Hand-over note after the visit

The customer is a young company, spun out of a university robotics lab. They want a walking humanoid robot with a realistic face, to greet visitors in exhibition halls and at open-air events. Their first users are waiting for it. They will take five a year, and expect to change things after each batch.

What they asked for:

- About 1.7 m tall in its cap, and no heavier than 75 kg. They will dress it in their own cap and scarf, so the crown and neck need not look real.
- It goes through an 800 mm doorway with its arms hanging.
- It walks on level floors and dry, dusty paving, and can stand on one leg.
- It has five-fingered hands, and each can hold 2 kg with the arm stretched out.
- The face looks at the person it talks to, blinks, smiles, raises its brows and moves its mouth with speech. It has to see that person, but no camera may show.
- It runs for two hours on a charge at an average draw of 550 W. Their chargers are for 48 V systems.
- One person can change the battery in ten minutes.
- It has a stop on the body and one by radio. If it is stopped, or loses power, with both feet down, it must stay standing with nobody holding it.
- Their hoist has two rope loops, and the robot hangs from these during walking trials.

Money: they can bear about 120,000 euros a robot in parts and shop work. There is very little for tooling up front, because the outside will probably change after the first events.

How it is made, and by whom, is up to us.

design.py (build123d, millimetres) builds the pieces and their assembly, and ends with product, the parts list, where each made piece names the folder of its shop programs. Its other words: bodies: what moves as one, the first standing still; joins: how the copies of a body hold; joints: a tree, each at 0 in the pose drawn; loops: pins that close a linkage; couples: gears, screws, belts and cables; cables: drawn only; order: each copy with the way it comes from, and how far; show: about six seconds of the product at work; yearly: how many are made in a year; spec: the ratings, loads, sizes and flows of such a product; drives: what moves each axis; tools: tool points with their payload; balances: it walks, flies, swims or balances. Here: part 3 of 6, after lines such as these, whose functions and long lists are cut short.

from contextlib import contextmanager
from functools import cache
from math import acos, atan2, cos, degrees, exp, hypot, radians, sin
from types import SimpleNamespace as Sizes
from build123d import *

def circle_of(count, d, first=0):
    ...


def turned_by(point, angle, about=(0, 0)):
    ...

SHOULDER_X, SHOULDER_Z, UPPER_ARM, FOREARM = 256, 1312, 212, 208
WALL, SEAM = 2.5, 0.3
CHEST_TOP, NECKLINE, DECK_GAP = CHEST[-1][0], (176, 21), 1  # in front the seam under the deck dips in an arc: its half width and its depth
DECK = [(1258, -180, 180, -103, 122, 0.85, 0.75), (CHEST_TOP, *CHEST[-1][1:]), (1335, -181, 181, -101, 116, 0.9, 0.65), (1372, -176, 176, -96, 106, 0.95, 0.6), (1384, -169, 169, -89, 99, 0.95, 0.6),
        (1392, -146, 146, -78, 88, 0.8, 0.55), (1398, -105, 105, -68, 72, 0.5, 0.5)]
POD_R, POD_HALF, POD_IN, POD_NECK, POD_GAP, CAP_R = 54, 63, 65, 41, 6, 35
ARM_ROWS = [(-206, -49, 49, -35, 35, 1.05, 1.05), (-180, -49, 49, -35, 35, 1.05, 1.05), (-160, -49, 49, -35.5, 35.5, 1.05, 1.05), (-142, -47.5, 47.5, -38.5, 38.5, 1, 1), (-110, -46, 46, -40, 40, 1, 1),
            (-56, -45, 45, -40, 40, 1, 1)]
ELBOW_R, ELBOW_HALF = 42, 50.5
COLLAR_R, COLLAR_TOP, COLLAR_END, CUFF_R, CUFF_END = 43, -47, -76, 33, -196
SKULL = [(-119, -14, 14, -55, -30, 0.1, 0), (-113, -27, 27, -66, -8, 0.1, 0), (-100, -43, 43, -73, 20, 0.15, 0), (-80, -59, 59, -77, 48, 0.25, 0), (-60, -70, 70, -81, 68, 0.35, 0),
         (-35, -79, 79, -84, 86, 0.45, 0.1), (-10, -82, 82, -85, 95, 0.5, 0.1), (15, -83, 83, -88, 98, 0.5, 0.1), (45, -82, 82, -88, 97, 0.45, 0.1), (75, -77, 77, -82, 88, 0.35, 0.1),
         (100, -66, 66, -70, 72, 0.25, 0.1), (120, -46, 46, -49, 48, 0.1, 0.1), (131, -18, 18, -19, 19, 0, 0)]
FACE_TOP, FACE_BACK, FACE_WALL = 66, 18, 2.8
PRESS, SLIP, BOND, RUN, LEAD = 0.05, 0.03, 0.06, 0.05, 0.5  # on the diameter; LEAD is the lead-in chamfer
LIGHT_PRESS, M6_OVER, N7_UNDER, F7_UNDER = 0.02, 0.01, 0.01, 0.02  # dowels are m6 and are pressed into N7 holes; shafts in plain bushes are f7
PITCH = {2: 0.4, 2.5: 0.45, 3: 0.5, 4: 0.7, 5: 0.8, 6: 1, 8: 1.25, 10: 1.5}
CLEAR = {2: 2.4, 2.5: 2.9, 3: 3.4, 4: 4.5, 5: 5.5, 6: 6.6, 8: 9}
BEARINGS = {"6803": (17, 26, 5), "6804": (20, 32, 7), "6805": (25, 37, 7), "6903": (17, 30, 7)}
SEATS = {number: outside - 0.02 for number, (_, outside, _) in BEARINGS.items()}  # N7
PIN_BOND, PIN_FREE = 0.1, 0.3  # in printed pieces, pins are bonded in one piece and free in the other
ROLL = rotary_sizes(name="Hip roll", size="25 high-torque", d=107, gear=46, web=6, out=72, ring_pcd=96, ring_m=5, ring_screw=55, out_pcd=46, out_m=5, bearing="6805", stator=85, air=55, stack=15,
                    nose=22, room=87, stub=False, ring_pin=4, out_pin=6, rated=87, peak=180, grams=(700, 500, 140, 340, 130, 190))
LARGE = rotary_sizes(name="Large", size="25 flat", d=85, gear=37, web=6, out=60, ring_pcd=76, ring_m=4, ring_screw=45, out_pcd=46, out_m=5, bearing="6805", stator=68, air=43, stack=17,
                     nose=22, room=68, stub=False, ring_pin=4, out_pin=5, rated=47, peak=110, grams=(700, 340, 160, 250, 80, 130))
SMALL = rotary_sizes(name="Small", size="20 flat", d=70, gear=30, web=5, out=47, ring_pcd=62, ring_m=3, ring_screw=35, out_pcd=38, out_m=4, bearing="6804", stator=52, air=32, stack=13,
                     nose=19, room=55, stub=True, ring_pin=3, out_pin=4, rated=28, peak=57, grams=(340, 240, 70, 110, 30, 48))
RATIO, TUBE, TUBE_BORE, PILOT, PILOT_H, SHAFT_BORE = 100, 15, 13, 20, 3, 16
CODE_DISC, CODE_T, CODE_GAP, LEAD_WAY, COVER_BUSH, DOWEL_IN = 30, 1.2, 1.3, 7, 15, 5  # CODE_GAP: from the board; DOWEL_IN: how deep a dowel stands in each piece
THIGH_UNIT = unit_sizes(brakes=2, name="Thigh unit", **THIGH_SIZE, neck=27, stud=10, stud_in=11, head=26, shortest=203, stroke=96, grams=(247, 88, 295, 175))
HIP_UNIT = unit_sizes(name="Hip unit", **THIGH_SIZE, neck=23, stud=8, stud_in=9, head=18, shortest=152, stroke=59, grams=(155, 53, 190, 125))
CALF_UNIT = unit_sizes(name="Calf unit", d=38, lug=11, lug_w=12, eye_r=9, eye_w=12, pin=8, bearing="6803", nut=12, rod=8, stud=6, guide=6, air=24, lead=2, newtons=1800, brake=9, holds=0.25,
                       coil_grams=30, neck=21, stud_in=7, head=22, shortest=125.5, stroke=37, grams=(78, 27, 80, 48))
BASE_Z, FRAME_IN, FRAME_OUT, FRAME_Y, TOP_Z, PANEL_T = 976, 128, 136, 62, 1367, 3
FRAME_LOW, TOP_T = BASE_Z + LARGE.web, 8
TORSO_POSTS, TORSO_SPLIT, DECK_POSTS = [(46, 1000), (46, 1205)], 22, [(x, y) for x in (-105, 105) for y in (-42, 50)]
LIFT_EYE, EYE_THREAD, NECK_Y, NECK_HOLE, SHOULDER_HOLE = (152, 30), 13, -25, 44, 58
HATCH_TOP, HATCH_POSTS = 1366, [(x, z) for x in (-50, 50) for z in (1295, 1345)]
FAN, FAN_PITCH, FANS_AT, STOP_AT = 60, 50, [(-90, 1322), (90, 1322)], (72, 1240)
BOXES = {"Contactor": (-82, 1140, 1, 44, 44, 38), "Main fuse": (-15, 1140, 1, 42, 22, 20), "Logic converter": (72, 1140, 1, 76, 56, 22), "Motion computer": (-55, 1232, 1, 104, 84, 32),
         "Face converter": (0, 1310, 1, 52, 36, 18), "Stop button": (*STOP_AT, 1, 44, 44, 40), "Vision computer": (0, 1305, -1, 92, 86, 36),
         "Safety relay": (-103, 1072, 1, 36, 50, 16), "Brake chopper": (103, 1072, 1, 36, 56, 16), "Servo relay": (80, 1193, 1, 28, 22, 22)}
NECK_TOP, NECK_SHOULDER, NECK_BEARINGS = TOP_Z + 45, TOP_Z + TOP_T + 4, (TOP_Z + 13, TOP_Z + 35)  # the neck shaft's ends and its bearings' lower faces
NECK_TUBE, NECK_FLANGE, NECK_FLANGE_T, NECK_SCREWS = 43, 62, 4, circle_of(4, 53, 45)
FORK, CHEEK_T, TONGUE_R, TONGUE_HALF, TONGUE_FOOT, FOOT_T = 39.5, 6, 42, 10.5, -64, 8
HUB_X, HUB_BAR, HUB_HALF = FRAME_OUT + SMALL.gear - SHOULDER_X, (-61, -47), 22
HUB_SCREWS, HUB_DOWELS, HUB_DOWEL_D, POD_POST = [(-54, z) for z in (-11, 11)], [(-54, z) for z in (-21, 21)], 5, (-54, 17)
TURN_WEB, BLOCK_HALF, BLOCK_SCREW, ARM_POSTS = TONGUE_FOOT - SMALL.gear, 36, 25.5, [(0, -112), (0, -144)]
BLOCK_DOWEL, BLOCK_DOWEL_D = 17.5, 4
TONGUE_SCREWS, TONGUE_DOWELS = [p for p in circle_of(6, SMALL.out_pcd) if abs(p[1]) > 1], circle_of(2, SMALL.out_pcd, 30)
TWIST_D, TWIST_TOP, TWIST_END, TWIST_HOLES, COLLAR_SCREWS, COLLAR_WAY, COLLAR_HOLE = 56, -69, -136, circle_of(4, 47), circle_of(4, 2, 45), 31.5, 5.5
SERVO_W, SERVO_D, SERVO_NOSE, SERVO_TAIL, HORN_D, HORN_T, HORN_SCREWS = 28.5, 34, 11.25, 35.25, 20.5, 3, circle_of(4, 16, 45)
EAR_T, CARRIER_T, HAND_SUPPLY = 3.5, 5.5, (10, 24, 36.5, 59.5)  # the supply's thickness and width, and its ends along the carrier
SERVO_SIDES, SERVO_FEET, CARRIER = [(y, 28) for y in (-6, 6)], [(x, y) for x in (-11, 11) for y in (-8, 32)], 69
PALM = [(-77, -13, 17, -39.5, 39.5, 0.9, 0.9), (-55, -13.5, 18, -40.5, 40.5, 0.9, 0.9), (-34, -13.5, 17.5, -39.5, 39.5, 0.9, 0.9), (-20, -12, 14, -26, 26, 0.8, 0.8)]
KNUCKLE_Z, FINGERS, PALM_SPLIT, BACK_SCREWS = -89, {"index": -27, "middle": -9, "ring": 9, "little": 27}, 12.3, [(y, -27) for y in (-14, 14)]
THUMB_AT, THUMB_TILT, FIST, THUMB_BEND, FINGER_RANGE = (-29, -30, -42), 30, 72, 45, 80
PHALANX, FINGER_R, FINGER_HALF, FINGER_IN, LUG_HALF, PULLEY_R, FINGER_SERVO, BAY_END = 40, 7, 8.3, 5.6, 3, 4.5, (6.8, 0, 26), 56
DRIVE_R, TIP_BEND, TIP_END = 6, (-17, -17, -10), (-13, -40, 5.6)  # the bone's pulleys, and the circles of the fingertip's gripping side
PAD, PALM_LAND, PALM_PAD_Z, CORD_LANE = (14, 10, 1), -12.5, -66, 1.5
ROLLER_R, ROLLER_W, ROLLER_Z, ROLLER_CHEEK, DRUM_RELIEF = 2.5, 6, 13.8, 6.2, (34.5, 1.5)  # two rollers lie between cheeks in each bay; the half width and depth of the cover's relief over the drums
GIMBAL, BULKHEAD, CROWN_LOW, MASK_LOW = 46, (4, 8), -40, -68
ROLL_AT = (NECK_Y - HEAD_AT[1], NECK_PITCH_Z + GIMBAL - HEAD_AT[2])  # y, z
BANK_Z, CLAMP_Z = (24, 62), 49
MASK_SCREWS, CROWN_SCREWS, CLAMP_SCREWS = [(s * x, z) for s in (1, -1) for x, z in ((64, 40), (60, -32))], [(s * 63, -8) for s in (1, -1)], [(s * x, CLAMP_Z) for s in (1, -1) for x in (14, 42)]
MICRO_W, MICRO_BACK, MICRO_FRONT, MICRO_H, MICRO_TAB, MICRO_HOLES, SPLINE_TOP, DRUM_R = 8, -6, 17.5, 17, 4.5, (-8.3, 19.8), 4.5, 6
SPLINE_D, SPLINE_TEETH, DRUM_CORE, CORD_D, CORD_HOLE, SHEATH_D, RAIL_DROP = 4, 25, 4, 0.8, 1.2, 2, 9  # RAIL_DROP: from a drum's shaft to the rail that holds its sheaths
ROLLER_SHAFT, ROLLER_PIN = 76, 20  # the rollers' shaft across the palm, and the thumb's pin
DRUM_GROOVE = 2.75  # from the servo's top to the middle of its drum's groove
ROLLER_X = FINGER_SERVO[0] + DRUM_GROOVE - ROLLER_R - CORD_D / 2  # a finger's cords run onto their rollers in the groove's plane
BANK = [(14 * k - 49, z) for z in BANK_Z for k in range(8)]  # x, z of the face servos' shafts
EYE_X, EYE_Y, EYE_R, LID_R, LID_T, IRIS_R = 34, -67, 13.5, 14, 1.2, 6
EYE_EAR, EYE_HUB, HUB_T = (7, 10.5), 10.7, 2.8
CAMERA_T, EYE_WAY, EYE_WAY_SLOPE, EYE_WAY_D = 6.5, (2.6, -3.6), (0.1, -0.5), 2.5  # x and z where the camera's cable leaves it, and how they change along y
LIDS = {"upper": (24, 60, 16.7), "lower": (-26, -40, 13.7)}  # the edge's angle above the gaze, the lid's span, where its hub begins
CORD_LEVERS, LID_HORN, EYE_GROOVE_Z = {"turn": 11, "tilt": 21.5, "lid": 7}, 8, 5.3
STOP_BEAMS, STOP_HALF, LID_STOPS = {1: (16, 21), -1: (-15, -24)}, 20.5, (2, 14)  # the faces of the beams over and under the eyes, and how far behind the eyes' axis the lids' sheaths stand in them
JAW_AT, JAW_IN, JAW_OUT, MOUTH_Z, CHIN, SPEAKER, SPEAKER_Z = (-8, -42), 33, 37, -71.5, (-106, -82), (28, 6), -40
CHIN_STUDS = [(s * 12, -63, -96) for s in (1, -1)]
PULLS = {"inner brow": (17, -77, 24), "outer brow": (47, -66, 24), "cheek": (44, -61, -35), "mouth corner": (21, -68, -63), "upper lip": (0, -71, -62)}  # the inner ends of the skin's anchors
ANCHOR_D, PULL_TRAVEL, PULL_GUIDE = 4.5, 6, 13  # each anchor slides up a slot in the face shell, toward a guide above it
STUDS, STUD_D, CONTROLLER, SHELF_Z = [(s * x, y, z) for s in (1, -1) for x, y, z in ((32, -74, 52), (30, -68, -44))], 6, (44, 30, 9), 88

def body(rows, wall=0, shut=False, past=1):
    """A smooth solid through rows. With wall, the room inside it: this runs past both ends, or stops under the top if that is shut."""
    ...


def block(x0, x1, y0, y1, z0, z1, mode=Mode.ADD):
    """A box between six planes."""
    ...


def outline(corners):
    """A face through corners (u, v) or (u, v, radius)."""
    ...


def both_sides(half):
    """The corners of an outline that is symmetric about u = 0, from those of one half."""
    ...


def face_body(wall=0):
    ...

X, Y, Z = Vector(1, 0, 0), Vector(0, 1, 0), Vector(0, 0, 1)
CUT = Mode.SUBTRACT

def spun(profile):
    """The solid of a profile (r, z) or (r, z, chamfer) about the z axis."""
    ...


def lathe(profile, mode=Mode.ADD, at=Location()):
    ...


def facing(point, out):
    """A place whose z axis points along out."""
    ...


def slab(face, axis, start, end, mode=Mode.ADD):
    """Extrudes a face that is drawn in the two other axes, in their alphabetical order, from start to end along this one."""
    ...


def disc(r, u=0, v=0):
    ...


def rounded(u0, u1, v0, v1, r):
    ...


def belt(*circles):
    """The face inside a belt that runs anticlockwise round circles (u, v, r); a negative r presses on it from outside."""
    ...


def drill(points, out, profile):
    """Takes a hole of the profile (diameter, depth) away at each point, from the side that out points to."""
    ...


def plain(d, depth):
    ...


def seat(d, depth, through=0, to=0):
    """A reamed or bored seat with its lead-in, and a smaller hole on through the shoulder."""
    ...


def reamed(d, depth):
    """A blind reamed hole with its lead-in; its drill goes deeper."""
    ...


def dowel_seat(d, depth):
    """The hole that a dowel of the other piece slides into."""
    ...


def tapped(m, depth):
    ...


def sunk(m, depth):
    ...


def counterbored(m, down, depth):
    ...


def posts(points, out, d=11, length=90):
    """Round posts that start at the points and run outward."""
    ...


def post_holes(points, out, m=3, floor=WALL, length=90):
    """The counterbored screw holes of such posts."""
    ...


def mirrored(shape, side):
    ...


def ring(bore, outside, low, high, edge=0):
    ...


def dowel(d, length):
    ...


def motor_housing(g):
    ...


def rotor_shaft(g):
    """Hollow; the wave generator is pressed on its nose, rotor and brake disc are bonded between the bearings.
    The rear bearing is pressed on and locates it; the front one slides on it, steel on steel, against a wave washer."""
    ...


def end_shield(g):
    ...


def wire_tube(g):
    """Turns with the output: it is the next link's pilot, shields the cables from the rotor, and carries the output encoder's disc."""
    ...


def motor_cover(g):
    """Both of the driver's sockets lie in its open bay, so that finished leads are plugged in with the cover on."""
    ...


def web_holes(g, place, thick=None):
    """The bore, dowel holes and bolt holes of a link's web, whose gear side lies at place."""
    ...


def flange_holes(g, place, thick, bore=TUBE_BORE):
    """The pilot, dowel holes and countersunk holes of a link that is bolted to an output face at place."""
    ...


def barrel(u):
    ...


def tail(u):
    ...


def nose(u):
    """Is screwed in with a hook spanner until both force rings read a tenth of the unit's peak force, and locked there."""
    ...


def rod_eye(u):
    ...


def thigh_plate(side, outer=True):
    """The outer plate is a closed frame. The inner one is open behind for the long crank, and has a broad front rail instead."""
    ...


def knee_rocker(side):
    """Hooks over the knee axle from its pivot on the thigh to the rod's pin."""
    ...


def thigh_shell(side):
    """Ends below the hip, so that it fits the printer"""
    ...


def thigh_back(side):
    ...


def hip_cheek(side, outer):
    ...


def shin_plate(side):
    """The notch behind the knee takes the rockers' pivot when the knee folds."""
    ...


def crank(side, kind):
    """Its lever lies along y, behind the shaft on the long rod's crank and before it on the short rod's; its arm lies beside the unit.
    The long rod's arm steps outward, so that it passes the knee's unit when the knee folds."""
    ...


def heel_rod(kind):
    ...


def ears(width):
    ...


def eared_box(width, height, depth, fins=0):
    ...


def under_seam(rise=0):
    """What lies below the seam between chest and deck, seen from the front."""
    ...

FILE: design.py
@cache
def deck_skin():
    feet, hatch = [(*p, TOP_Z + TOP_T) for p in DECK_POSTS], [(x, FRAME_Y + PANEL_T, z) for x, z in HATCH_POSTS]
    with BuildPart() as part:
        add(body(DECK))
        add(body(DECK, WALL, shut=True).cut(*posts(feet, Z), *posts(hatch, Y)), mode=CUT)
        post_holes(feet, Z)
        post_holes(hatch, Y, floor=3)
    return part.part


def make_shoulder_deck():
    with BuildPart() as part:
        add(deck_skin())
        slab(under_seam(DECK_GAP), "y", -120, 140, CUT)
        block(-200, 200, FRAME_Y - 2 - SEAM, 140, 1200, HATCH_TOP + SEAM, CUT)
        slab(rounded(-SHOULDER_HOLE / 2, SHOULDER_HOLE / 2, 1200, SHOULDER_Z + SHOULDER_HOLE / 2, SHOULDER_HOLE / 2 - 1), "x", -200, 200, CUT)
        slab(rounded(-NECK_HOLE + 10, NECK_HOLE - 10, NECK_Y - 30, 46, 25), "z", 1385, 1410, CUT)
        for s in (1, -1):
            slab(disc(11, s * LIFT_EYE[0], LIFT_EYE[1]), "z", 1376, 1410, CUT)
    return part.part


def make_deck_hatch():
    """With this and the back cover off, the electronics panel comes out backward while head and arms stay on"""
    with BuildPart() as part:
        add(deck_skin())
        block(-200, 200, FRAME_Y - 2, 140, CHEST_TOP + DECK_GAP, HATCH_TOP, Mode.INTERSECT)
        for x, _ in FANS_AT:
            for z in range(1300, 1349, 12):  # air outlet
                slab(rounded(x - 28, x + 28, z - 2.5, z + 2.5, 2.4), "y", 95, 140, CUT)
    return part.part


def make_contactor():
    return eared_box(*BOXES["Contactor"][3:])


def make_main_fuse():
    return eared_box(*BOXES["Main fuse"][3:])


def make_safety_relay():
    return eared_box(*BOXES["Safety relay"][3:])


def make_servo_relay():
    return eared_box(*BOXES["Servo relay"][3:])


def make_brake_chopper():
    return eared_box(*BOXES["Brake chopper"][3:], fins=4)


def make_logic_converter():
    return eared_box(*BOXES["Logic converter"][3:], fins=8)


def make_face_converter():
    return eared_box(*BOXES["Face converter"][3:], fins=5)


def make_motion_computer():
    return eared_box(*BOXES["Motion computer"][3:], fins=11)


def make_vision_computer():
    return eared_box(*BOXES["Vision computer"][3:], fins=10)


# ================================================================ Shoulder and arm
HUB_FACE = Pos(HUB_X, 0, 0) * Rot(0, 90, 0)
FORK_DRIVE = Pos(0, -FORK, 0) * Rot(90, 0, 0)  # in a tongue, or in the shoulder's fork
ELBOW_FACE = Pos(FORK, 0, -UPPER_ARM) * Rot(0, 0, 90) * Rot(90, 0, 0)
FOOT_FACE = Pos(0, 0, TONGUE_FOOT) * Rot(0, 0, 30)


def make_shoulder_hub():
    with BuildPart() as part:
        slab(disc(26), "x", HUB_X, HUB_BAR[0])
        block(*HUB_BAR, -FORK, FORK, -HUB_HALF - 4, HUB_HALF + 4)
        flange_holes(SMALL, HUB_FACE, HUB_BAR[1] - HUB_X)
        block(HUB_BAR[0] + 3, HUB_BAR[1], -4.4, 4.4, -30, 30, CUT)  # the cable turns down here
        for s in (1, -1):
            drill([(x, s * FORK, z) for x, z in HUB_SCREWS], Y * s, tapped(5, 11.5))
            drill([(x, s * FORK, z) for x, z in HUB_DOWELS], Y * s, reamed(HUB_DOWEL_D - N7_UNDER, DOWEL_IN))
            drill([(POD_POST[0], k * POD_POST[1], s * (HUB_HALF + 4)) for k in (1, -1)], Z * s, tapped(3, 6.5))
    return part.part


def pod_cheek(side):
    with BuildPart() as part:
        slab(belt((0, 0, 27), (HUB_BAR[0] + 4, HUB_HALF, 4), (HUB_BAR[0] + 4, -HUB_HALF, 4)), "y", side * FORK, side * (FORK + CHEEK_T))
        drill([(x, side * (FORK + CHEEK_T), z) for x, z in HUB_SCREWS], Y * side, sunk(5, CHEEK_T))
        drill([(x, side * FORK, z) for x, z in HUB_DOWELS], Y * -side, dowel_seat(HUB_DOWEL_D, CHEEK_T))
    return part.part


def make_shoulder_drive_cheek():
    with BuildPart() as part:
        add(pod_cheek(-1))
        flange_holes(SMALL, FORK_DRIVE, CHEEK_T)
    return part.part


def make_shoulder_bearing_cheek():
    with BuildPart() as part:
        add(pod_cheek(1))
        drill([(0, FORK, 0)], -Y, seat(SEATS["6803"], BEARINGS["6803"][2], 23, CHEEK_T))
    return part.part


def make_tongue():
    """Shoulder and elbow: its ring is the web of the drive in the fork, its foot carries the next link."""
    web, top = SMALL.gear - FORK, TONGUE_FOOT + FOOT_T
    with BuildPart() as part:
        slab(belt((0, 0, TONGUE_R), (-49, -51, -28), (-19, top - 5, 2), (19, top - 5, 2), (49, -51, -28)), "y", -TONGUE_HALF, TONGUE_HALF)
        block(-21, 21, -23, 23, TONGUE_FOOT, top)
        for start, end in ((-20, web), (web + SMALL.web, 20)):
            slab(disc(SMALL.d / 2 + 0.5), "y", start, end, CUT)
        slab(rounded(-8, 8, top, -34, 4.5), "y", -TONGUE_HALF, TONGUE_HALF, CUT)  # the cable's way into the foot
        web_holes(SMALL, FORK_DRIVE * Pos(0, 0, -SMALL.gear))
        drill([(0, 0, TONGUE_FOOT)], -Z, seat(PILOT, PILOT_H + 0.5, TUBE_BORE, FOOT_T + 4.5))
        drill([(*p, top) for p in TONGUE_SCREWS], Z, sunk(4, FOOT_T))
        drill([(*p, TONGUE_FOOT) for p in TONGUE_DOWELS], -Z, dowel_seat(SMALL.out_pin, DOWEL_IN))
    return part.part


def make_arm_block():
    """The web of the arm's turning drive, and the bridge of the elbow's fork."""
    low = TURN_WEB - SMALL.web
    with BuildPart() as part:
        slab(outline([(x * BLOCK_HALF, y * 36, 6) for x, y in ((-1, -1), (1, -1), (1, 1), (-1, 1))]), "z", low - 3, TURN_WEB + 3)
        for start, end in ((TURN_WEB, TURN_WEB + 3), (low, low - 3)):
            slab(disc(SMALL.d / 2 + 0.2) + rounded(-40, 40, -15, 15, 0) + rounded(-15, 15, -40, 40, 0), "z", start, end, CUT)
        web_holes(SMALL, Pos(0, 0, TURN_WEB))
        for s in (1, -1):
            drill([(s * BLOCK_HALF, y, low + SMALL.web / 2) for y in (-BLOCK_SCREW, BLOCK_SCREW)], X * s, tapped(4, 8.5))
            drill([(s * BLOCK_HALF, y, low + SMALL.web / 2) for y in (-BLOCK_DOWEL, BLOCK_DOWEL)], X * s, seat(BLOCK_DOWEL_D - N7_UNDER, DOWEL_IN))
    return part.part


def elbow_cheek():
    inner, outer, step = BLOCK_HALF, BLOCK_HALF + 5, -158
    with BuildPart() as part:
        slab(belt((0, -UPPER_ARM, 26), (42, -160, -20), (26, -104, 5), (26, -94, 5), (-26, -94, 5), (-26, -104, 5), (-42, -160, -20)), "x", inner, FORK + CHEEK_T)
        block(outer, 50, -40, 40, step, -80, CUT)
        block(30, FORK, -40, 40, -250, step - 14, CUT)
        drill([(outer, y, TURN_WEB - SMALL.web / 2) for y in (-BLOCK_SCREW, BLOCK_SCREW)], X, sunk(4, 5))
        drill([(inner, y, TURN_WEB - SMALL.web / 2) for y in (-BLOCK_DOWEL, BLOCK_DOWEL)], -X, dowel_seat(BLOCK_DOWEL_D, CHEEK_T))
        drill([(outer, *p) for p in ARM_POSTS], X, plain(3, 5))
    return part.part


def make_elbow_drive_cheek():
    with BuildPart() as part:
        add(elbow_cheek())
        flange_holes(SMALL, ELBOW_FACE, CHEEK_T)
    return part.part


def make_elbow_bearing_cheek():
    with BuildPart() as part:
        add(elbow_cheek())
        drill([(FORK, 0, -UPPER_ARM)], -X, seat(SEATS["6803"], BEARINGS["6803"][2], 23, CHEEK_T))
    return part.part


def pod_face(inward=0):
    r, end, neck = POD_R - inward, inward - POD_IN, POD_NECK - inward - 3
    return belt((0, 0, r), (end + 3, neck, 3), (end + 3, -neck, 3))


def pod_half(side):
    """The front half of the left pod, which is the rear half of the right one; and its mirror image."""
    feet = {s: [(POD_POST[0], -POD_POST[1], s * (HUB_HALF + 4))] for s in (1, -1)}
    with BuildPart() as room:
        slab(pod_face(WALL), "y", WALL + 1 - POD_HALF, 1)
        chamfer(room.edges().group_by(Axis.Y)[0], 0.4)
    with BuildPart() as part:
        slab(pod_face(), "y", 1 - POD_HALF, -POD_GAP / 2)
        chamfer(part.edges().group_by(Axis.Y)[0], 2.5)
        lathe([(0, 0), (CAP_R, 0), (CAP_R, 2, 0.9), (0, 2)], at=facing((0, 2 - POD_HALF, 0), -Y))
        add(room.part.cut(*posts(feet[1], Z), *posts(feet[-1], -Z)), mode=CUT)
        slab(disc(27), "x", -POD_IN - 1, 3 - POD_IN, CUT)
        slab(outline([(0, 0), (-40, -65), (70, -65), (70, 42)]), "y", -TONGUE_HALF - 1, 1, CUT)  # the tongue swings here
        for s in feet:
            post_holes(feet[s], Z * s)
    return mirrored(part.part, side)


def make_arm_shell():
    """One side of the upper arm; the other is the same, turned round. They meet in a seam down the front, so that they go on over the elbow"""
    feet, elbow = [(BLOCK_HALF + 5, *p) for p in ARM_POSTS], facing((0, 0, -UPPER_ARM), X)
    cup = lambda r, half: elbow * spun([(0, -5), (r, -5), (r, half, 2), (0, half)])
    with BuildPart() as part:
        add(body(ARM_ROWS).fuse(cup(ELBOW_R, ELBOW_HALF)))
        lathe([(0, ELBOW_HALF - 1), (CAP_R, ELBOW_HALF - 1), (CAP_R, ELBOW_HALF + 0.8, 0.7), (0, ELBOW_HALF + 0.8)], at=elbow)
        add(body(ARM_ROWS, WALL, past=0.5).fuse(cup(ELBOW_R - WALL, ELBOW_HALF - WALL)).cut(*posts(feet, X)), mode=CUT)
        block(-60, SEAM / 2, -60, 60, -270, -40, CUT)
        block(-1, TONGUE_HALF + 1.5, -60, 60, -270, 49 - UPPER_ARM, CUT)
        post_holes(feet, X)
    return part.part


# ================================================================ Forearm and wrist
def make_forearm_collar():
    r, floor = COLLAR_R, TONGUE_FOOT
    with BuildPart() as part:
        lathe([(TUBE_BORE / 2, floor + PILOT_H), ((PILOT - SLIP) / 2, floor + PILOT_H, LEAD), ((PILOT - SLIP) / 2, floor), (r - 8, floor), (r - 8, COLLAR_TOP), (r - 5, COLLAR_TOP), (r, COLLAR_TOP - 8),
               (r, COLLAR_END, 0.3), (r - 2, COLLAR_END), (r - 2, TWIST_TOP), (TUBE_BORE / 2, TWIST_TOP, 0.3)])
        drill([(*p, floor) for p in TONGUE_SCREWS], Z, plain(4, floor - TWIST_TOP))
        drill([(*p, floor) for p in TONGUE_DOWELS], Z, seat(SMALL.out_pin, floor - TWIST_TOP))
        drill([(*p, floor) for p in TWIST_HOLES], Z, sunk(3, floor - TWIST_TOP))
        for x, y in COLLAR_SCREWS:
            drill([(r * x, r * y, COLLAR_END + 3.5)], Vector(x, y, 0), plain(CLEAR[2], 2.4))
        drill([(s * COLLAR_WAY, 0, floor) for s in (1, -1)], Z, plain(COLLAR_HOLE, floor - TWIST_TOP))  # cables to and from the twist actuator
    return part.part


def make_forearm_shell():
    r = COLLAR_R
    with BuildPart() as part:
        lathe([(r - 6.5, TWIST_TOP - 0.2), (r - 2.15, TWIST_TOP - 0.2, LEAD), (r - 2.15, COLLAR_END), (r, COLLAR_END), (CUFF_R, CUFF_END, 1), (CUFF_R - WALL, CUFF_END), (r - WALL - 0.6, COLLAR_END - 8),
               (r - 6.5, COLLAR_END - 2)])
        for x, y in COLLAR_SCREWS:
            drill([((r - 2) * x, (r - 2) * y, COLLAR_END + 3.5)], Vector(x, y, 0), plain(1.7, 5))
    return part.part

def make_twist_actuator():
    with BuildPart() as part:
        lathe([(4, TWIST_TOP), (TWIST_D / 2, TWIST_TOP, 1), (TWIST_D / 2, TWIST_END, 1), (15 + RUN, TWIST_END), (15 + RUN, TWIST_END + 10), (4, TWIST_END + 10)])
        drill([(*p, TWIST_TOP) for p in TWIST_HOLES], Z, plain(3, 7))
    return part.part


def make_twist_output():
    with BuildPart() as part:
        lathe([(4, TWIST_END + 10 - RUN), (15, TWIST_END + 10 - RUN), (15, CARRIER - FOREARM, LEAD), (4, CARRIER - FOREARM)])
        drill([(*p, CARRIER - FOREARM) for p in HORN_SCREWS], -Z, plain(2.5, 6))
    return part.part


def make_joint_servo():
    with BuildPart() as part:
        slab(rounded(-SERVO_W / 2, SERVO_W / 2, -SERVO_NOSE, SERVO_TAIL, 2), "y", -SERVO_D / 2, SERVO_D / 2)
        slab(disc(4 + RUN), "y", -SERVO_D, SERVO_D, CUT)
        for s in (1, -1):
            drill([(s * SERVO_W / 2, *p) for p in SERVO_SIDES], X * s, plain(2.5, 5))
        drill([(x, SERVO_D / 2, z) for x, z in SERVO_FEET], Y, plain(2.5, 5))
    return part.part


def make_servo_horn():
    """Horn and idler on their shaft."""
    inner, outer = SERVO_D / 2 + RUN, SERVO_D / 2 + HORN_T
    with BuildPart() as part:
        lathe([(0, -outer), (HORN_D / 2, -outer), (HORN_D / 2, -inner), (4, -inner), (4, inner), (HORN_D / 2, inner), (HORN_D / 2, outer), (0, outer)], at=Rot(90, 0, 0))
        for s in (1, -1):
            drill([(x, s * outer, z) for x, z in HORN_SCREWS], Y * s, plain(2.5, HORN_T))
    return part.part


def make_servo_carrier():
    """Bolts to an output above, and holds a servo by its sides; the origin is that servo's."""
    inner = SERVO_W / 2
    with BuildPart() as part:
        slab(outline([(-inner - 4, 21, 1.5), (-inner, 21), (-inner, CARRIER - CARRIER_T, 3.5), (inner, CARRIER - CARRIER_T, 3.5), (inner, 21), (inner + 4, 21, 1.5), (inner + 4, CARRIER, 3), (-inner - 4, CARRIER, 3)]), "y", -12, 12)
        drill([(*p, CARRIER) for p in HORN_SCREWS], Z, plain(CLEAR[2.5], CARRIER_T))
        drill([(0, 0, CARRIER)], Z, plain(7, CARRIER_T))
        for s in (1, -1):
            drill([(s * (inner + 4), *p) for p in SERVO_SIDES], X * s, plain(CLEAR[2.5], 4))
    return part.part


def make_hand_supply():
    thick, wide, low, high = HAND_SUPPLY
    with BuildPart() as part:
        slab(rounded(-wide / 2, wide / 2, low, high, 2), "x", -SERVO_W / 2, thick - SERVO_W / 2)
    return part.part


def horn_ears(reach, place=Location()):
    """The two ears of a fork that is screwed to horn and idler; they reach along -z to what carries them."""
    inner = SERVO_D / 2 + HORN_T
    with BuildPart() as part:
        for s in (1, -1):
            slab(belt((0, 0, 11.5), (-9.5, 2 - reach, 2), (9.5, 2 - reach, 2)), "y", s * inner, s * (inner + EAR_T))
            drill([(x, s * (inner + EAR_T), z) for x, z in HORN_SCREWS], Y * s, plain(CLEAR[2.5], EAR_T))
    return place * part.part


# ================================================================ Hand
def finger_places(side):
    """Knuckle frames in the hand's; the right hand's are the mirror image of the left's."""
    flip = Rot(0, 0, 90 - 90 * side)
    places = {name: Pos(0, y, KNUCKLE_Z) * flip for name, y in FINGERS.items()}
    tilt = radians(THUMB_TILT)
    return {**places, "thumb": Plane((side * THUMB_AT[0], *THUMB_AT[1:]), x_dir=(side * sin(tilt), 0, cos(tilt)), z_dir=Y).location}


def cord_ways():
    """Two slots round a pulley on the y axis: each crossed cord runs through one, and its knot lies behind it."""
    for k in (1, -1):
        slab(disc(PULLEY_R + 3) - disc(PULLEY_R), "y", k * CORD_LANE - CORD_HOLE / 2, k * CORD_LANE + CORD_HOLE / 2, CUT)


def palm(side):
    places = finger_places(1)
    thumb, half, floor = places["thumb"], max(FINGERS.values()) + 8, FINGER_SERVO[0] - 5.5
    with BuildPart() as part:
        add(body(PALM))
        block(-20, PALM_LAND, -45, 45, -90, PALM_PAD_Z + PAD[0] / 2 + 1, CUT)
        add(horn_ears(24))
        add(thumb * extrude(rounded(-13.5, PALM_SPLIT, -11.5, 11.5, 4), BAY_END - 10, mode=Mode.PRIVATE).moved(Pos(0, 0, 12)))
        block(-22, -10, THUMB_AT[1] + 13, THUMB_AT[1] + BAY_END + 2, -56, -42)
        block(PALM_SPLIT, 30, -50, 50, -90, -22, CUT)
        block(floor, 30, -half, half, -90, KNUCKLE_Z + BAY_END, CUT)
        slab(rounded(-8, 8, -34, -19, 3), "x", 3, 30, CUT)  # cable way
        add(thumb * Pos(floor, -7, 0) * Solid.make_box(40, 14, BAY_END - 6.5), mode=CUT)  # the thumb's bay ends short of the ear
        with BuildPart(mode=Mode.PRIVATE) as knuckle:
            slab(belt((0, 0, PULLEY_R), (0.2, 13, 1), (-7, 13, 1)), "y", -LUG_HALF, LUG_HALF)
            drill([(0, LUG_HALF, 0)], Y, plain(2 + PIN_BOND, 2 * LUG_HALF))
            cord_ways()
            for s in (1, -1):
                slab(belt((ROLLER_X, ROLLER_Z, 3), (floor - 2, ROLLER_Z + 5, 2), (floor - 2, ROLLER_Z + 0.5, 2)), "y", s * ROLLER_CHEEK, s * 9)
        for place in places.values():
            bay = place * facing(FINGER_SERVO, X)
            add(place * knuckle.part)
            extrude(bay * micro_pocket(), amount=-MICRO_H - 0.2, mode=CUT)
            drill([(bay * Pos(0, y, -5.5)).position for y in MICRO_HOLES], Plane(bay).z_dir, plain(1.7, 6))
        drill([(ROLLER_X, 45, KNUCKLE_Z + ROLLER_Z)], Y, plain(2 + PIN_BOND, 45 + ROLLER_SHAFT / 2))
        drill([(thumb * Pos(ROLLER_X, -12, ROLLER_Z)).position], -Plane(thumb).y_dir, plain(2 + PIN_BOND, 12 + ROLLER_PIN / 2))
        drill([(PALM_SPLIT, *p) for p in BACK_SCREWS], X, plain(1.7, 7))
    return mirrored(part.part, side)


def make_hand_back():
    with BuildPart() as part:
        add(body(PALM))
        block(PALM_SPLIT, 30, -50, 50, -90, -22 - SEAM, Mode.INTERSECT)
        slab(rounded(-31, 31, -72, -33, 3), "x", PALM_SPLIT, PALM_SPLIT + 2.6, CUT)
        slab(rounded(-DRUM_RELIEF[0], DRUM_RELIEF[0], -72, -54, 3), "x", PALM_SPLIT, PALM_SPLIT + DRUM_RELIEF[1], CUT)  # the outer drums, and the cords' ends on them
        drill([(20, *p) for p in BACK_SCREWS], X, [(4.8, 0), (4.8, 6.2), (CLEAR[2], 6.2), (CLEAR[2], 8)])
    return part.part


def make_finger_bone():
    """A channel, open toward the palm, with a pulley for the closing and the opening cord inside its cheeks."""
    with BuildPart() as part:
        slab(belt((0, 0, FINGER_R), (0, -PHALANX, FINGER_R)), "y", -FINGER_HALF, FINGER_HALF)
        chamfer(part.edges().group_by(Axis.Y)[0] + part.edges().group_by(Axis.Y)[-1], 1)
        slab(outline([(-12, 15), (15, 15), (15, -7), (5.2, -7), (5.2, 8 - PHALANX), (15, 8 - PHALANX), (15, -50), (-12, -50)]), "y", -FINGER_IN, FINGER_IN, CUT)
        for s in (1, -1):
            slab(disc(DRIVE_R), "y", s * (LUG_HALF + 0.2), s * FINGER_IN)
        drill([(0, 9, 0), (0, 9, -PHALANX)], Y, plain(2 + PIN_FREE, 18))
        drill([(0, 9, -DRIVE_R - 1.5)], Y, plain(CORD_HOLE, 18))  # the cords are knotted here
    return part.part


def make_fingertip():
    with BuildPart() as part:
        slab(belt((0, -3, FINGER_R), TIP_BEND, TIP_END, (0, -23, 7.2)), "y", -8, 8)
        fillet(part.edges().group_by(Axis.Y)[0] + part.edges().group_by(Axis.Y)[-1], 3)
        slab(disc(9.4), "y", -9, 9, CUT)
        slab(belt((0, 0, PULLEY_R), (-2, -11, 2), (2, -11, 2)), "y", 0.2 - FINGER_IN, FINGER_IN - 0.2)
        drill([(0, 9, 0)], Y, plain(2 + PIN_BOND, 18))
        cord_ways()
    return part.part


def tip_land():
    """The middle of the flat on the fingertip's gripping side, with x along the finger."""
    (u, v, r), (p, q, s) = TIP_BEND, TIP_END
    turn = atan2(q - v, p - u) - acos((r - s) / hypot(p - u, q - v))
    out = Vector(cos(turn), 0, sin(turn))
    return Plane(Vector(u + p, 0, v + q) / 2 + out * (r + s) / 2, x_dir=Y.cross(out), z_dir=out).location


def make_grip_pad():
    """On each fingertip, and four on the palm"""
    length, width, thick = PAD
    with BuildPart() as part:
        slab(rounded(-length / 2, length / 2, -width / 2, width / 2, 2), "z", 0, thick)
    return part.part


def make_knuckle_shaft():
    return dowel(2, 70)


def make_roller_shaft():
    return dowel(2, ROLLER_SHAFT)


def make_cord_roller():
    return ring(2 + RUN, 2 * ROLLER_R, -ROLLER_W / 2, ROLLER_W / 2, 0.3)


def make_finger_servo():
    return make_face_servo()


def make_finger_servo_spline():
    return make_face_servo_spline()


# ================================================================ Neck and head
JAW_SERVO = Plane((JAW_IN - 1, *JAW_AT), x_dir=Z, z_dir=X).location


def make_neck_housing():
    """Stands on the torso's top; its two bearings carry the head, so that the yaw servo under the plate gives only torque."""
    foot, r, (low, high), width = TOP_Z + TOP_T, SEATS["6805"] / 2, NECK_BEARINGS, BEARINGS["6805"][2]
    with BuildPart() as part:
        lathe([(r, foot, LEAD), (NECK_FLANGE / 2, foot, LEAD), (NECK_FLANGE / 2, foot + NECK_FLANGE_T, LEAD), (NECK_TUBE / 2, foot + NECK_FLANGE_T), (NECK_TUBE / 2, high + width, LEAD),
               (r, high + width, LEAD), (r, high), (r - 1.5, high), (r - 1.5, low + width), (r, low + width)])
        drill([(*p, foot + NECK_FLANGE_T) for p in NECK_SCREWS], Z, plain(CLEAR[4], NECK_FLANGE_T))
    return part.part


def make_neck_shaft():
    """Its collar rests on the upper bearing; four deep screws hold its foot to the servo's horn."""
    foot, collar, r = TOP_Z + HORN_T, NECK_BEARINGS[1] + BEARINGS["6805"][2], (BEARINGS["6805"][0] + 0.01) / 2
    with BuildPart() as part:
        lathe([(0, foot), (HORN_D / 2, foot, LEAD), (HORN_D / 2, NECK_SHOULDER), (r, NECK_SHOULDER, LEAD), (r, collar), (r + 1.5, collar), (r + 1.5, NECK_TOP, LEAD), (0, NECK_TOP)])
        drill([(*turned_by(p, 45), NECK_TOP) for p in HORN_SCREWS], Z, counterbored(2.5, NECK_TOP - foot - 13.5, NECK_TOP - foot))
        drill([(*p, NECK_TOP) for p in HORN_SCREWS], Z, tapped(2.5, 7.5))
    return part.part


def make_neck_gimbal():
    """Pitches on the lower servo, whose axis is its origin, and carries the roll servo's horn."""
    half = SERVO_D / 2 + HORN_T + EAR_T
    with BuildPart() as part:
        add(horn_ears(24, Rot(0, 0, 90) * Rot(0, 180, 0)))
        add(horn_ears(24, Pos(0, 0, GIMBAL)))
        slab(rounded(-half, half, -half, half, 10), "z", 20, 26)
    return part.part


def micro_pocket():
    return rounded(-MICRO_W / 2 - 0.1, MICRO_W / 2 + 0.1, MICRO_BACK - 0.1, MICRO_FRONT + 0.1, 0)


def sheath_stop(length, deep=3):
    """A sheath stands in the wide end of this hole, and its cord runs on through."""
    return [*plain(SHEATH_D + PIN_BOND, deep), (CORD_HOLE, deep), (CORD_HOLE, length)]


def lid_stop(kind, side, way):
    """x and y, from the eyes' middle, of the sheath whose cord pulls a lid's horn up (way 1) or down."""
    _, span, hub = LIDS[kind]
    return side * (hub + HUB_T / 2), LID_STOPS[way * span > 0]


def drum_cord(x, way):
    """x and y of the cord that leaves one side of a face servo's drum."""
    return x + way * (DRUM_CORE + CORD_D / 2), BULKHEAD[0] - DRUM_GROOVE


def make_skull_frame():
    (front, rear), (roll_y, roll_z), (jaw_y, jaw_z) = BULKHEAD, ROLL_AT, JAW_AT
    with BuildPart() as part:
        slab(outline(both_sides([(0, -56), (58, -56, 8), (72, -25, 40), (74, 40, 60), (62, 82, 10), (32, SHELF_Z, 0), (0, SHELF_Z)])), "y", front, rear)
        block(-32, 32, -30, rear, SHELF_Z - 7, SHELF_Z)
        block(-EYE_EAR[1], EYE_EAR[1], EYE_Y - 4.5, front, *STOP_BEAMS[-1])
        block(-4, 4, EYE_Y + 27, EYE_Y + 33, STOP_BEAMS[-1][0], STOP_BEAMS[1][1])
        for way, (near, far) in STOP_BEAMS.items():
            slab(outline(both_sides([(0, EYE_Y - 1), (STOP_HALF, EYE_Y - 1, 1), (STOP_HALF, EYE_Y + 17, 1), (4, EYE_Y + 33), (0, EYE_Y + 33)])), "z", near, far)
            stops = [lid_stop(kind, s, way) for kind in LIDS for s in (1, -1)] + [(0, CORD_LEVERS["tilt"])]
            drill([(x, EYE_Y + y, far) for x, y in stops], Z * way, sheath_stop(abs(far - near)))
        for z in BANK_Z:
            block(-57, 57, front - 5.5, front, z - RAIL_DROP - 6, z - RAIL_DROP)
        for s in (1, -1):
            slab(belt((EYE_Y, 0, 4.5), (EYE_Y, -18, 4.4)), "x", s * EYE_EAR[0], s * EYE_EAR[1])
            block(s * SERVO_W / 2, s * (SERVO_W / 2 + 4), rear, roll_y + 12, roll_z + 21, 3)
            drill([(s * (SERVO_W / 2 + 4), roll_y + y, roll_z + z) for y, z in SERVO_SIDES], X * s, plain(CLEAR[2.5], 4))
        block(JAW_IN - 12, JAW_IN - 6.5, jaw_y - 24, front, jaw_z - 8, jaw_z + 8)
        slab(belt((jaw_y, jaw_z, 5), (front, jaw_z, 3.9)), "x", -JAW_OUT - 4.5, -JAW_OUT - 0.3)
        extrude(JAW_SERVO * micro_pocket(), amount=-12, mode=CUT)
        drill([(JAW_SERVO * Pos(0, y, -5.5)).position for y in MICRO_HOLES], X, plain(1.7, 5.5))
        for x, z in BANK:
            slab(Pos(x, z) * micro_pocket(), "y", front, rear, CUT)
        drill([(EYE_EAR[1], EYE_Y, 0)], X, plain(3 + PIN_BOND, 2 * EYE_EAR[1]))
        drill([(-JAW_OUT - 4.5, *JAW_AT)], -X, plain(3 + PIN_BOND, 4.2))
        drill([(x, rear, z) for x, z in MASK_SCREWS], Y, plain(CLEAR[3], 4))
        for points, pilot, depth in ((CROWN_SCREWS, 2.3, 7), (CLAMP_SCREWS, 1.7, 6)):
            add(posts(feet := [(x, rear, z) for x, z in points], -Y, 3.2 * pilot, depth))
            drill(feet, Y, plain(pilot, depth))
        drill([(u, -12, SHELF_Z) for u, _ in ears(CONTROLLER[0])], Z, plain(2.3, 7))
        drill([(s * 36, rear, -8) for s in (1, -1)], Y, plain(16, 4))  # camera cables
        drill([(*drum_cord(x, way), z - RAIL_DROP - 6) for x, z in BANK for way in (1, -1)], -Z, sheath_stop(6))
        drill([(0, front, SPEAKER_Z)], -Y, seat(SPEAKER[0] + 2 * PIN_BOND, 1.5, SPEAKER[0] - 6, rear - front))
    return part.part


def make_face_servo():
    with BuildPart() as part:
        block(-MICRO_W / 2, MICRO_W / 2, MICRO_BACK, MICRO_FRONT, -MICRO_H, 0)
        block(-MICRO_W / 2, MICRO_W / 2, MICRO_BACK - MICRO_TAB, MICRO_FRONT + MICRO_TAB, -5.5, -4)
        drill([(0, y, -4) for y in MICRO_HOLES], Z, plain(CLEAR[2], 1.5))
        drill([(0, 0, 0)], Z, plain(4 + RUN, 5))
    return part.part


def spline(d):
    return outline([p for tooth in zip(circle_of(SPLINE_TEETH, d), circle_of(SPLINE_TEETH, d - 0.4, 180 / SPLINE_TEETH)) for p in tooth])


def make_face_servo_spline():
    with BuildPart() as part:
        add(ring(0, SPLINE_D, -4.9, 0.3))
        slab(spline(SPLINE_D - SLIP), "z", 0.3, SPLINE_TOP)
        drill([(0, 0, SPLINE_TOP)], Z, plain(2, 6))
    return part.part


def make_cord_drum():
    """A bought pulley that slides onto the servo's spline. The cords' ends are drawn tight through its flange and pinched under the screw's head, so they can be tightened again."""
    top = SPLINE_TOP + 1
    with BuildPart() as part:
        lathe([(1.1, 1.7), (SPLINE_D / 2 + 0.3, 0.5), (DRUM_R, 0.5), (DRUM_R, 1.5), (DRUM_CORE, 2), (DRUM_CORE, 3.5), (DRUM_R, 4), (DRUM_R, top), (1.1, top)])
        slab(spline(SPLINE_D), "z", 0, SPLINE_TOP, CUT)
        drill([(s * DRUM_CORE, 0, top) for s in (1, -1)], Z, plain(CORD_HOLE, top - DRUM_GROOVE))
    return part.part


def make_loudspeaker():
    (d, high) = SPEAKER
    with BuildPart() as part:
        lathe([(0, 2.5 - high), (d / 2 - 6, 2.5 - high), (d / 2 - 6, 0), (d / 2, 0), (d / 2, 2.5), (d / 2 - 2, 2.5), (4, 0.8), (0, 1.5)])
    return part.part


def make_servo_clamp():
    """Presses the tabs of all sixteen servos onto the bulkhead."""
    start = BULKHEAD[1] + 1.5
    with BuildPart() as part:
        slab(rounded(-56, 56, BANK_Z[0] - 11, BANK_Z[1] + 23, 3), "y", start, start + 2.5)
        block(-56, 56, BULKHEAD[1], start, CLAMP_Z - 2.5, CLAMP_Z + 2)
        for x, z in BANK:
            slab(Pos(x, z) * micro_pocket(), "y", start, start + 2.5, CUT)
        drill([(x, start + 2.5, z) for x, z in CLAMP_SCREWS], Y, plain(CLEAR[2], 4))
    return part.part


def make_face_controller():
    return eared_box(*CONTROLLER)


def make_eye_bar():
    """Tilts both eyes, and holds the sheaths of the cords that turn them; its origin lies between them."""
    reach = CORD_LEVERS["turn"]
    with BuildPart() as part:
        block(-EYE_X - 2.5, EYE_X + 2.5, 19, 24, -3, 3)
        for s in (1, -1):
            slab(belt((0, 0, 3.5), (21, 0, 2.9)), "x", s * EYE_HUB, s * (EYE_HUB + HUB_T))
            slab(belt((s * EYE_X, 0, 3), (s * EYE_X, 21, 2.4)), "z", -3, 3)
            block(s * (EYE_X - reach - 2), s * (EYE_X + reach + 2), 19, 24, 0, EYE_GROOVE_Z + 2.2)
        drill([(s * EYE_X + way * reach, 24, EYE_GROOVE_Z) for s in (1, -1) for way in (1, -1)], Y, sheath_stop(5))
        drill([(0, CORD_LEVERS["tilt"], 3)], Z, plain(CORD_HOLE, 6))  # its own cord is knotted on both sides of this
        drill([(EYE_HUB + HUB_T, 0, 0)], X, plain(3 + PIN_FREE, 2 * (EYE_HUB + HUB_T)))
        drill([(s * EYE_X, 0, 3) for s in (1, -1)], Z, plain(2 + PIN_BOND, 6))
    return part.part


def eye_way(along):
    """A point of the hole for the camera's cable, which slants down from the camera's back, past the pin and under the eye bar."""
    return Vector(EYE_WAY[0], CAMERA_T - EYE_R, EYE_WAY[1]) + Vector(EYE_WAY_SLOPE[0], 1, EYE_WAY_SLOPE[1]) * along


def make_eyeball():
    """Its two cords lie in a groove at the sides, and are knotted in the holes at the groove's ends."""
    r = CORD_LEVERS["turn"] - CORD_D / 2
    with BuildPart() as part:
        Sphere(EYE_R)
        slab(rounded(-15, 15, -3.6, 15, 0) - disc(r), "z", EYE_GROOVE_Z - CORD_HOLE / 2, EYE_GROOVE_Z + CORD_HOLE / 2, CUT)
        drill([(s * (r - 0.3), -2.6, -EYE_R) for s in (1, -1)], -Z, [*plain(2.2, EYE_R - 3), (CORD_HOLE, EYE_R - 3), (CORD_HOLE, EYE_R + EYE_GROOVE_Z + 0.3)])
        slab(outline([(-3.6, -3.6), (3.6, -3.6), (16, 14), (-16, 14)]), "z", -3.2, 3.2, CUT)
        drill([(0, -EYE_R, 0)], -Y, plain(2 * IRIS_R + BOND, CAMERA_T))
        drill([eye_way(-1)], eye_way(0) - eye_way(1), plain(EYE_WAY_D, 2 * EYE_R))
        drill([(0, 0, EYE_R)], Z, plain(2 + PIN_FREE, 2 * EYE_R))
    return part.part


def make_eye_camera():
    with BuildPart() as part:
        Sphere(EYE_R)
        slab(disc(IRIS_R), "y", -EYE_R - 1, CAMERA_T - EYE_R, Mode.INTERSECT)
    return part.part


def eyelid(kind):
    """A lune of a sphere about the left eye, with an arm to its hub on the middle pin. It is symmetric about -y, so it serves the right eye turned over."""
    _, span, hub = LIDS[kind]
    with BuildPart() as part:
        with BuildSketch(Plane.XY.rotated((-abs(span) / 2, 0, 0))):
            with Locations((EYE_X, 0)):
                Circle(LID_R + LID_T)
            with Locations(((hub + EYE_X - 8) / 2, -5.6)):
                Rectangle(EYE_X - 8 - hub, 3.6)
            with Locations((hub + HUB_T / 2, -3)):
                Rectangle(HUB_T, 3)
            with Locations((EYE_X, 0)):
                Circle(LID_R, mode=CUT)
            add(outline([(hub, -2), (hub + HUB_T, -2), (hub + HUB_T, -3.8), (EYE_X + 14, -3.8), (EYE_X + 14, -20), (hub, -20)]), mode=Mode.INTERSECT)
        revolve(axis=Axis.X, revolution_arc=abs(span))
        slab(belt((0, 0, 3.3), (LID_HORN, 0, 1.8)), "x", hub, hub + HUB_T)
        drill([(hub + HUB_T, LID_HORN, 0)], X, plain(CORD_HOLE, HUB_T))  # both cords are knotted in the horn
        drill([(hub + HUB_T, 0, 0)], X, plain(3 + PIN_FREE, HUB_T))
    return part.part


def make_upper_lid():
    return eyelid("upper")


def make_lower_lid():
    return eyelid("lower")


def make_jaw():
    """Its chin plate lies behind the silicone and is buttoned to it; a bonded pulley is its splined hub."""
    arch = lambda half, tip: outline([(-half, -22), (-half, tip, half - 6), (half, tip, half - 6), (half, -22)])
    with BuildPart() as chin:
        add(body(SKULL[:6], FACE_WALL + 0.3))
        add(body(SKULL[:7], FACE_WALL + WALL).cut(*posts(CHIN_STUDS, -Y, STUD_D + 5)), mode=CUT)
        block(-24, 24, -110, -45, *CHIN, Mode.INTERSECT)
    with BuildPart() as part:
        slab(arch(JAW_OUT, -66), "z", -90, -80)
        slab(arch(24, -69), "z", -80, -74)  # teeth
        slab(arch(JAW_IN, -61), "z", -90, -83, CUT)
        slab(arch(20, -65), "z", -83, -74, CUT)
        block(-25, 25, -48, -20, -80, -73, CUT)
        add(chin.part)
        for x in (-20, 0, 20):
            block(x - 1.5, x + 1.5, -69 + abs(x) / 8, -60, -89, -83)
        for s in (1, -1):
            slab(belt((*JAW_AT, 5), (-27, -84, 5.5)), "x", s * JAW_IN, s * JAW_OUT)
        slab(disc(DRUM_R + 2.5, *JAW_AT), "x", JAW_IN - 0.5, JAW_IN + SPLINE_TOP)
        drill([(JAW_IN - 0.5, *JAW_AT)], -X, plain(2 * DRUM_R + PIN_BOND, SPLINE_TOP + 1))
        drill([(-JAW_OUT, *JAW_AT)], -X, plain(3 + PIN_FREE, 4))
        drill([(x, -110, z) for x, _, z in CHIN_STUDS], -Y, plain(STUD_D + 0.1, 50))
    return part.part


def anchors():
    return sorted({(s * x, y, z) for x, y, z in PULLS.values() for s in (1, -1)})


def eye_balls(r):
    return [Pos(s * EYE_X, EYE_Y, 0) * Solid.make_sphere(r) for s in (1, -1)]


def make_face_shell():
    """Lies behind the silicone and gives it its form. Above each slot a guide holds a sheath and turns its cord downward."""
    feet, guides = [(x, BULKHEAD[0], z) for x, z in MASK_SCREWS], [(x, y + 5, z + PULL_GUIDE) for x, y, z in anchors()]
    with BuildPart() as part:
        add(body(SKULL[2:11], FACE_WALL + 0.1))
        add(body(SKULL[1:12], FACE_WALL + WALL).cut(*posts(feet, -Y, 8), *posts(STUDS, -Y, STUD_D + 5), *posts(guides, -Y, 6)), mode=CUT)
        slab(outline([(-110, MASK_LOW), (-62, MASK_LOW), (-50, MASK_LOW + 12), (FACE_BACK, MASK_LOW + 12), (FACE_BACK, FACE_TOP), (-110, FACE_TOP)]), "x", -100, 100, Mode.INTERSECT)
        for s in (1, -1):
            slab(rounded(*sorted((s * 9, s * 53)), -17, 16, 14), "y", -110, -56, CUT)
        for x, y, z in anchors():
            r = ANCHOR_D / 2 + 0.4
            slab(belt((x, z, r), (x, z + PULL_TRAVEL, r)), "y", -110, y + 6, CUT)
        drill(guides, Y, sheath_stop(6.5))
        drill([(x, y - 6.5, z) for x, y, z in guides], Z, plain(CORD_HOLE + 0.4, 4))
        drill([(x, -110, z) for x, _, z in STUDS], -Y, plain(STUD_D + 0.1, 50))
        drill(feet, Y, plain(2.3, 10.5))
    return part.part


def make_cranium():
    feet = [(x, BULKHEAD[1], z) for x, z in CROWN_SCREWS]
    with BuildPart() as part:
        add(body(SKULL[3:]))
        add(body(SKULL[3:], WALL, shut=True).cut(*posts(feet, Y, 10)), mode=CUT)
        slab(outline([(FACE_BACK + SEAM, CROWN_LOW), (120, CROWN_LOW), (120, 140), (-110, 140), (-110, FACE_TOP + SEAM), (FACE_BACK + SEAM, FACE_TOP + SEAM)]), "x", -100, 100, Mode.INTERSECT)
        add(posts(feet, Y, 10, 14))
        drill([(x, y + 90, z) for x, y, z in feet], Y, counterbored(3, 87, 91))
        drill([(x, y - 12, 140) for x, y in circle_of(6, 46)], Z, plain(3, 25))  # for the microphones
    return part.part


def ear(side):
    with BuildPart() as part:
        slab(belt((2, 7, 11), (-2, -20, 6.5)), "x", side * 80.5, side * 87.5)
        fillet(part.faces().sort_by(Axis.X)[-1 if side > 0 else 0].edges(), 2)
        slab(belt((1, 6, 6.5), (-3, -10, 4)), "x", side * 84.5, side * 90, CUT)
    return part.part


def make_face_skin():
    """Platinum-cure silicone; four studs snap into the face shell and two into the jaw, and the cords are tied behind the heads of nine anchors."""
    with BuildPart() as part:
        add(face_body().fuse(ear(1), ear(-1)))
        add(face_body(FACE_WALL).cut(*posts(STUDS + CHIN_STUDS, -Y, STUD_D), *posts(anchors(), -Y, ANCHOR_D)), mode=CUT)
        slab(outline([(-120, -130), (-8, -130), (-8, -100), (FACE_BACK, -62), (FACE_BACK, FACE_TOP), (-120, FACE_TOP)]), "x", -100, 100, Mode.INTERSECT)
        for s in (1, -1):
            with BuildSketch(Plane.XZ.offset(60)):
                with BuildLine():
                    ThreePointArc((s * (EYE_X - 13), -1.5), (s * EYE_X, 6.5), (s * (EYE_X + 14), 0.5))
                    ThreePointArc((s * (EYE_X + 14), 0.5), (s * EYE_X, -6.5), (s * (EYE_X - 13), -1.5))
                make_face()
            extrude(amount=45, dir=-Y, mode=CUT)
        add(eye_balls(LID_R + LID_T + 0.5), mode=CUT)
        for anchor in anchors():
            lathe([(0, -1.5), (ANCHOR_D / 2, -1.5), (ANCHOR_D / 2 + 0.35, -1), (ANCHOR_D / 2 - 0.5, 0.5), (0, 0.5)], at=facing(anchor, Y))
        for stud in STUDS + CHIN_STUDS:
            lathe([(0, -0.5), (STUD_D / 2, -0.5), (STUD_D / 2, 0.05), (STUD_D / 2 + 0.6, 0.05), (STUD_D / 2 - 1, 3), (0, 3)], at=facing(stud, Y))
        slab(rounded(-21, 21, MOUTH_Z - 0.8, MOUTH_Z + 0.8, 0.7), "y", -110, -60, CUT)
    return part.part


# ================================================================ The sizes and hands of the pieces above
def make_hip_roll_motor_housing():
    return motor_housing(ROLL)


def make_hip_roll_rotor_shaft():
    return rotor_shaft(ROLL)


def make_hip_roll_end_shield():
    return end_shield(ROLL)


def make_hip_roll_wire_tube():
    return wire_tube(ROLL)


def make_hip_roll_motor_cover():
    return motor_cover(ROLL)


def make_left_knee_rocker():
    return knee_rocker(1)


def make_right_knee_rocker():
    return knee_rocker(-1)


def make_large_motor_housing():
    return motor_housing(LARGE)


def make_large_rotor_shaft():
    return rotor_shaft(LARGE)


def make_large_end_shield():
    return end_shield(LARGE)


def make_large_wire_tube():
    return wire_tube(LARGE)


def make_large_motor_cover():
    return motor_cover(LARGE)


def make_small_motor_housing():
    return motor_housing(SMALL)


def make_small_rotor_shaft():
    return rotor_shaft(SMALL)


def make_small_end_shield():
    return end_shield(SMALL)


def make_small_wire_tube():
    return wire_tube(SMALL)


def make_small_motor_cover():
    return motor_cover(SMALL)


def make_right_thigh_plate():
    return thigh_plate(-1)


def make_thigh_unit_tail():
    return tail(THIGH_UNIT)


def make_thigh_unit_barrel():
    return barrel(THIGH_UNIT)


def make_thigh_unit_nose():
    return nose(THIGH_UNIT)


def make_thigh_unit_rod_eye():
    return rod_eye(THIGH_UNIT)


def make_hip_unit_barrel():
    return barrel(HIP_UNIT)


def make_hip_unit_rod_eye():
    return rod_eye(HIP_UNIT)


def make_right_shin_plate():
    return shin_plate(-1)


def make_left_long_crank():
    return crank(1, "Long")


def make_calf_unit_tail():
    return tail(CALF_UNIT)


def make_calf_unit_barrel():
    return barrel(CALF_UNIT)


def make_calf_unit_nose():
    return nose(CALF_UNIT)


def make_calf_unit_rod_eye():
    return rod_eye(CALF_UNIT)


def make_left_short_crank():
    return crank(1, "Short")


def make_left_shin_plate():
    return shin_plate(1)


def make_long_heel_rod():
    return heel_rod("Long")


def make_short_heel_rod():
    return heel_rod("Short")


def make_left_thigh_plate():
    return thigh_plate(1)


def make_left_inner_thigh_plate():
    return thigh_plate(-1, outer=False)


def make_right_inner_thigh_plate():
    return thigh_plate(1, outer=False)


def make_right_long_crank():
    return crank(-1, "Long")


def make_right_short_crank():
    return crank(-1, "Short")


def make_left_outer_hip_cheek():
    return hip_cheek(1, outer=True)


def make_left_inner_hip_cheek():
    return hip_cheek(1, outer=False)


def make_left_thigh_shell():
    return thigh_shell(1)


def make_left_thigh_back():
    return thigh_back(1)


def make_left_palm():
    return palm(1)


def make_left_pod_half():
    return pod_half(1)


def make_right_pod_half():
    return pod_half(-1)


def make_right_outer_hip_cheek():
    return hip_cheek(-1, outer=True)


def make_right_inner_hip_cheek():
    return hip_cheek(-1, outer=False)


def make_right_thigh_shell():
    return thigh_shell(-1)


def make_right_thigh_back():
    return thigh_back(-1)


def make_right_palm():
    return palm(-1)


# ================================================================ Where each copy goes, in the order of assembly
PIECES, PLACES, BODIES, JOINS, STEPS = {}, {}, {"pelvis": []}, [], [[]]
JOINTS, DRIVES, COUPLES, LOOPS, CABLES, TOOLS = [], [], [], [], [], []
WORLD = Location()
AL7075, AL6061, STEEL, STAINLESS, HARD = "aluminium 7075-T6", "aluminium 6061-T6", "alloy steel 42CrMo4", "stainless steel 303", "bearing steel 100Cr6"
BLACK, BRIGHT, SILVER, GREY, CORD = "#1b1c1e anodised aluminium", "aluminium", "#c3c7cc paint", "#55585c plastic", "white plastic"
PLUS, MINUS, DATA = "#c0281e rubber", "black rubber", "#2a5db0 rubber"
SIDES = {1: "left", -1: "right"}


def made(material, finish, *names, **more):
    for name in names:
        PIECES[name] = {"folder": name.lower().replace(" ", "_"), "material": material, "finish": finish, **more}


def bought(name, what, grams=None, finish=None, material=None, **more):
    PIECES[name] = {"bought": what, **{k: v for k, v in dict(grams=grams, finish=finish, material=material).items() if v}, **more}


def thread(m, start, end, male=False, pitch=None):
    return {"male": male, "d": m, "pitch": pitch or PITCH[m], "from": list(start), "to": list(end)}


def at(frame, *point):
    return [round(v, 3) for v in (frame * Pos(*point)).position]


def way(frame, direction):
    return [round(v, 6) for v in (frame * Pos(direction)).position - frame.position]


def copy(name, place, link):
    PLACES.setdefault(name, []).append(place)
    BODIES.setdefault(link, []).append(f"{name}-{len(PLACES[name])}")
    return BODIES[link][-1]


def step(copies, come=None, travel=120):
    """come: the way the copies come from, or several straight moves from their place outward."""
    STEPS[-1].append({"put": copies, **({} if not come else {"path": come} if isinstance(come[0], list) else {"from": come, "travel": travel})})

def put(name, place, link, come=None, travel=120, **joins):
    """Between metal parts, glue is anaerobic retaining compound; in printed parts and on boards it is epoxy."""
    step([new := copy(name, place, link)], come, travel)
    JOINS.extend([new, other, how] for how, others in joins.items() for other in ([others] if isinstance(others, str) else others))
    return new


@contextmanager
def group(name, come, travel=200):
    """What is put inside is built aside, and then comes to its place as one."""
    STEPS.append([])
    yield
    steps = STEPS.pop()
    STEPS[0].append({"group": name, "steps": steps})
    step(["@" + name], come, travel)
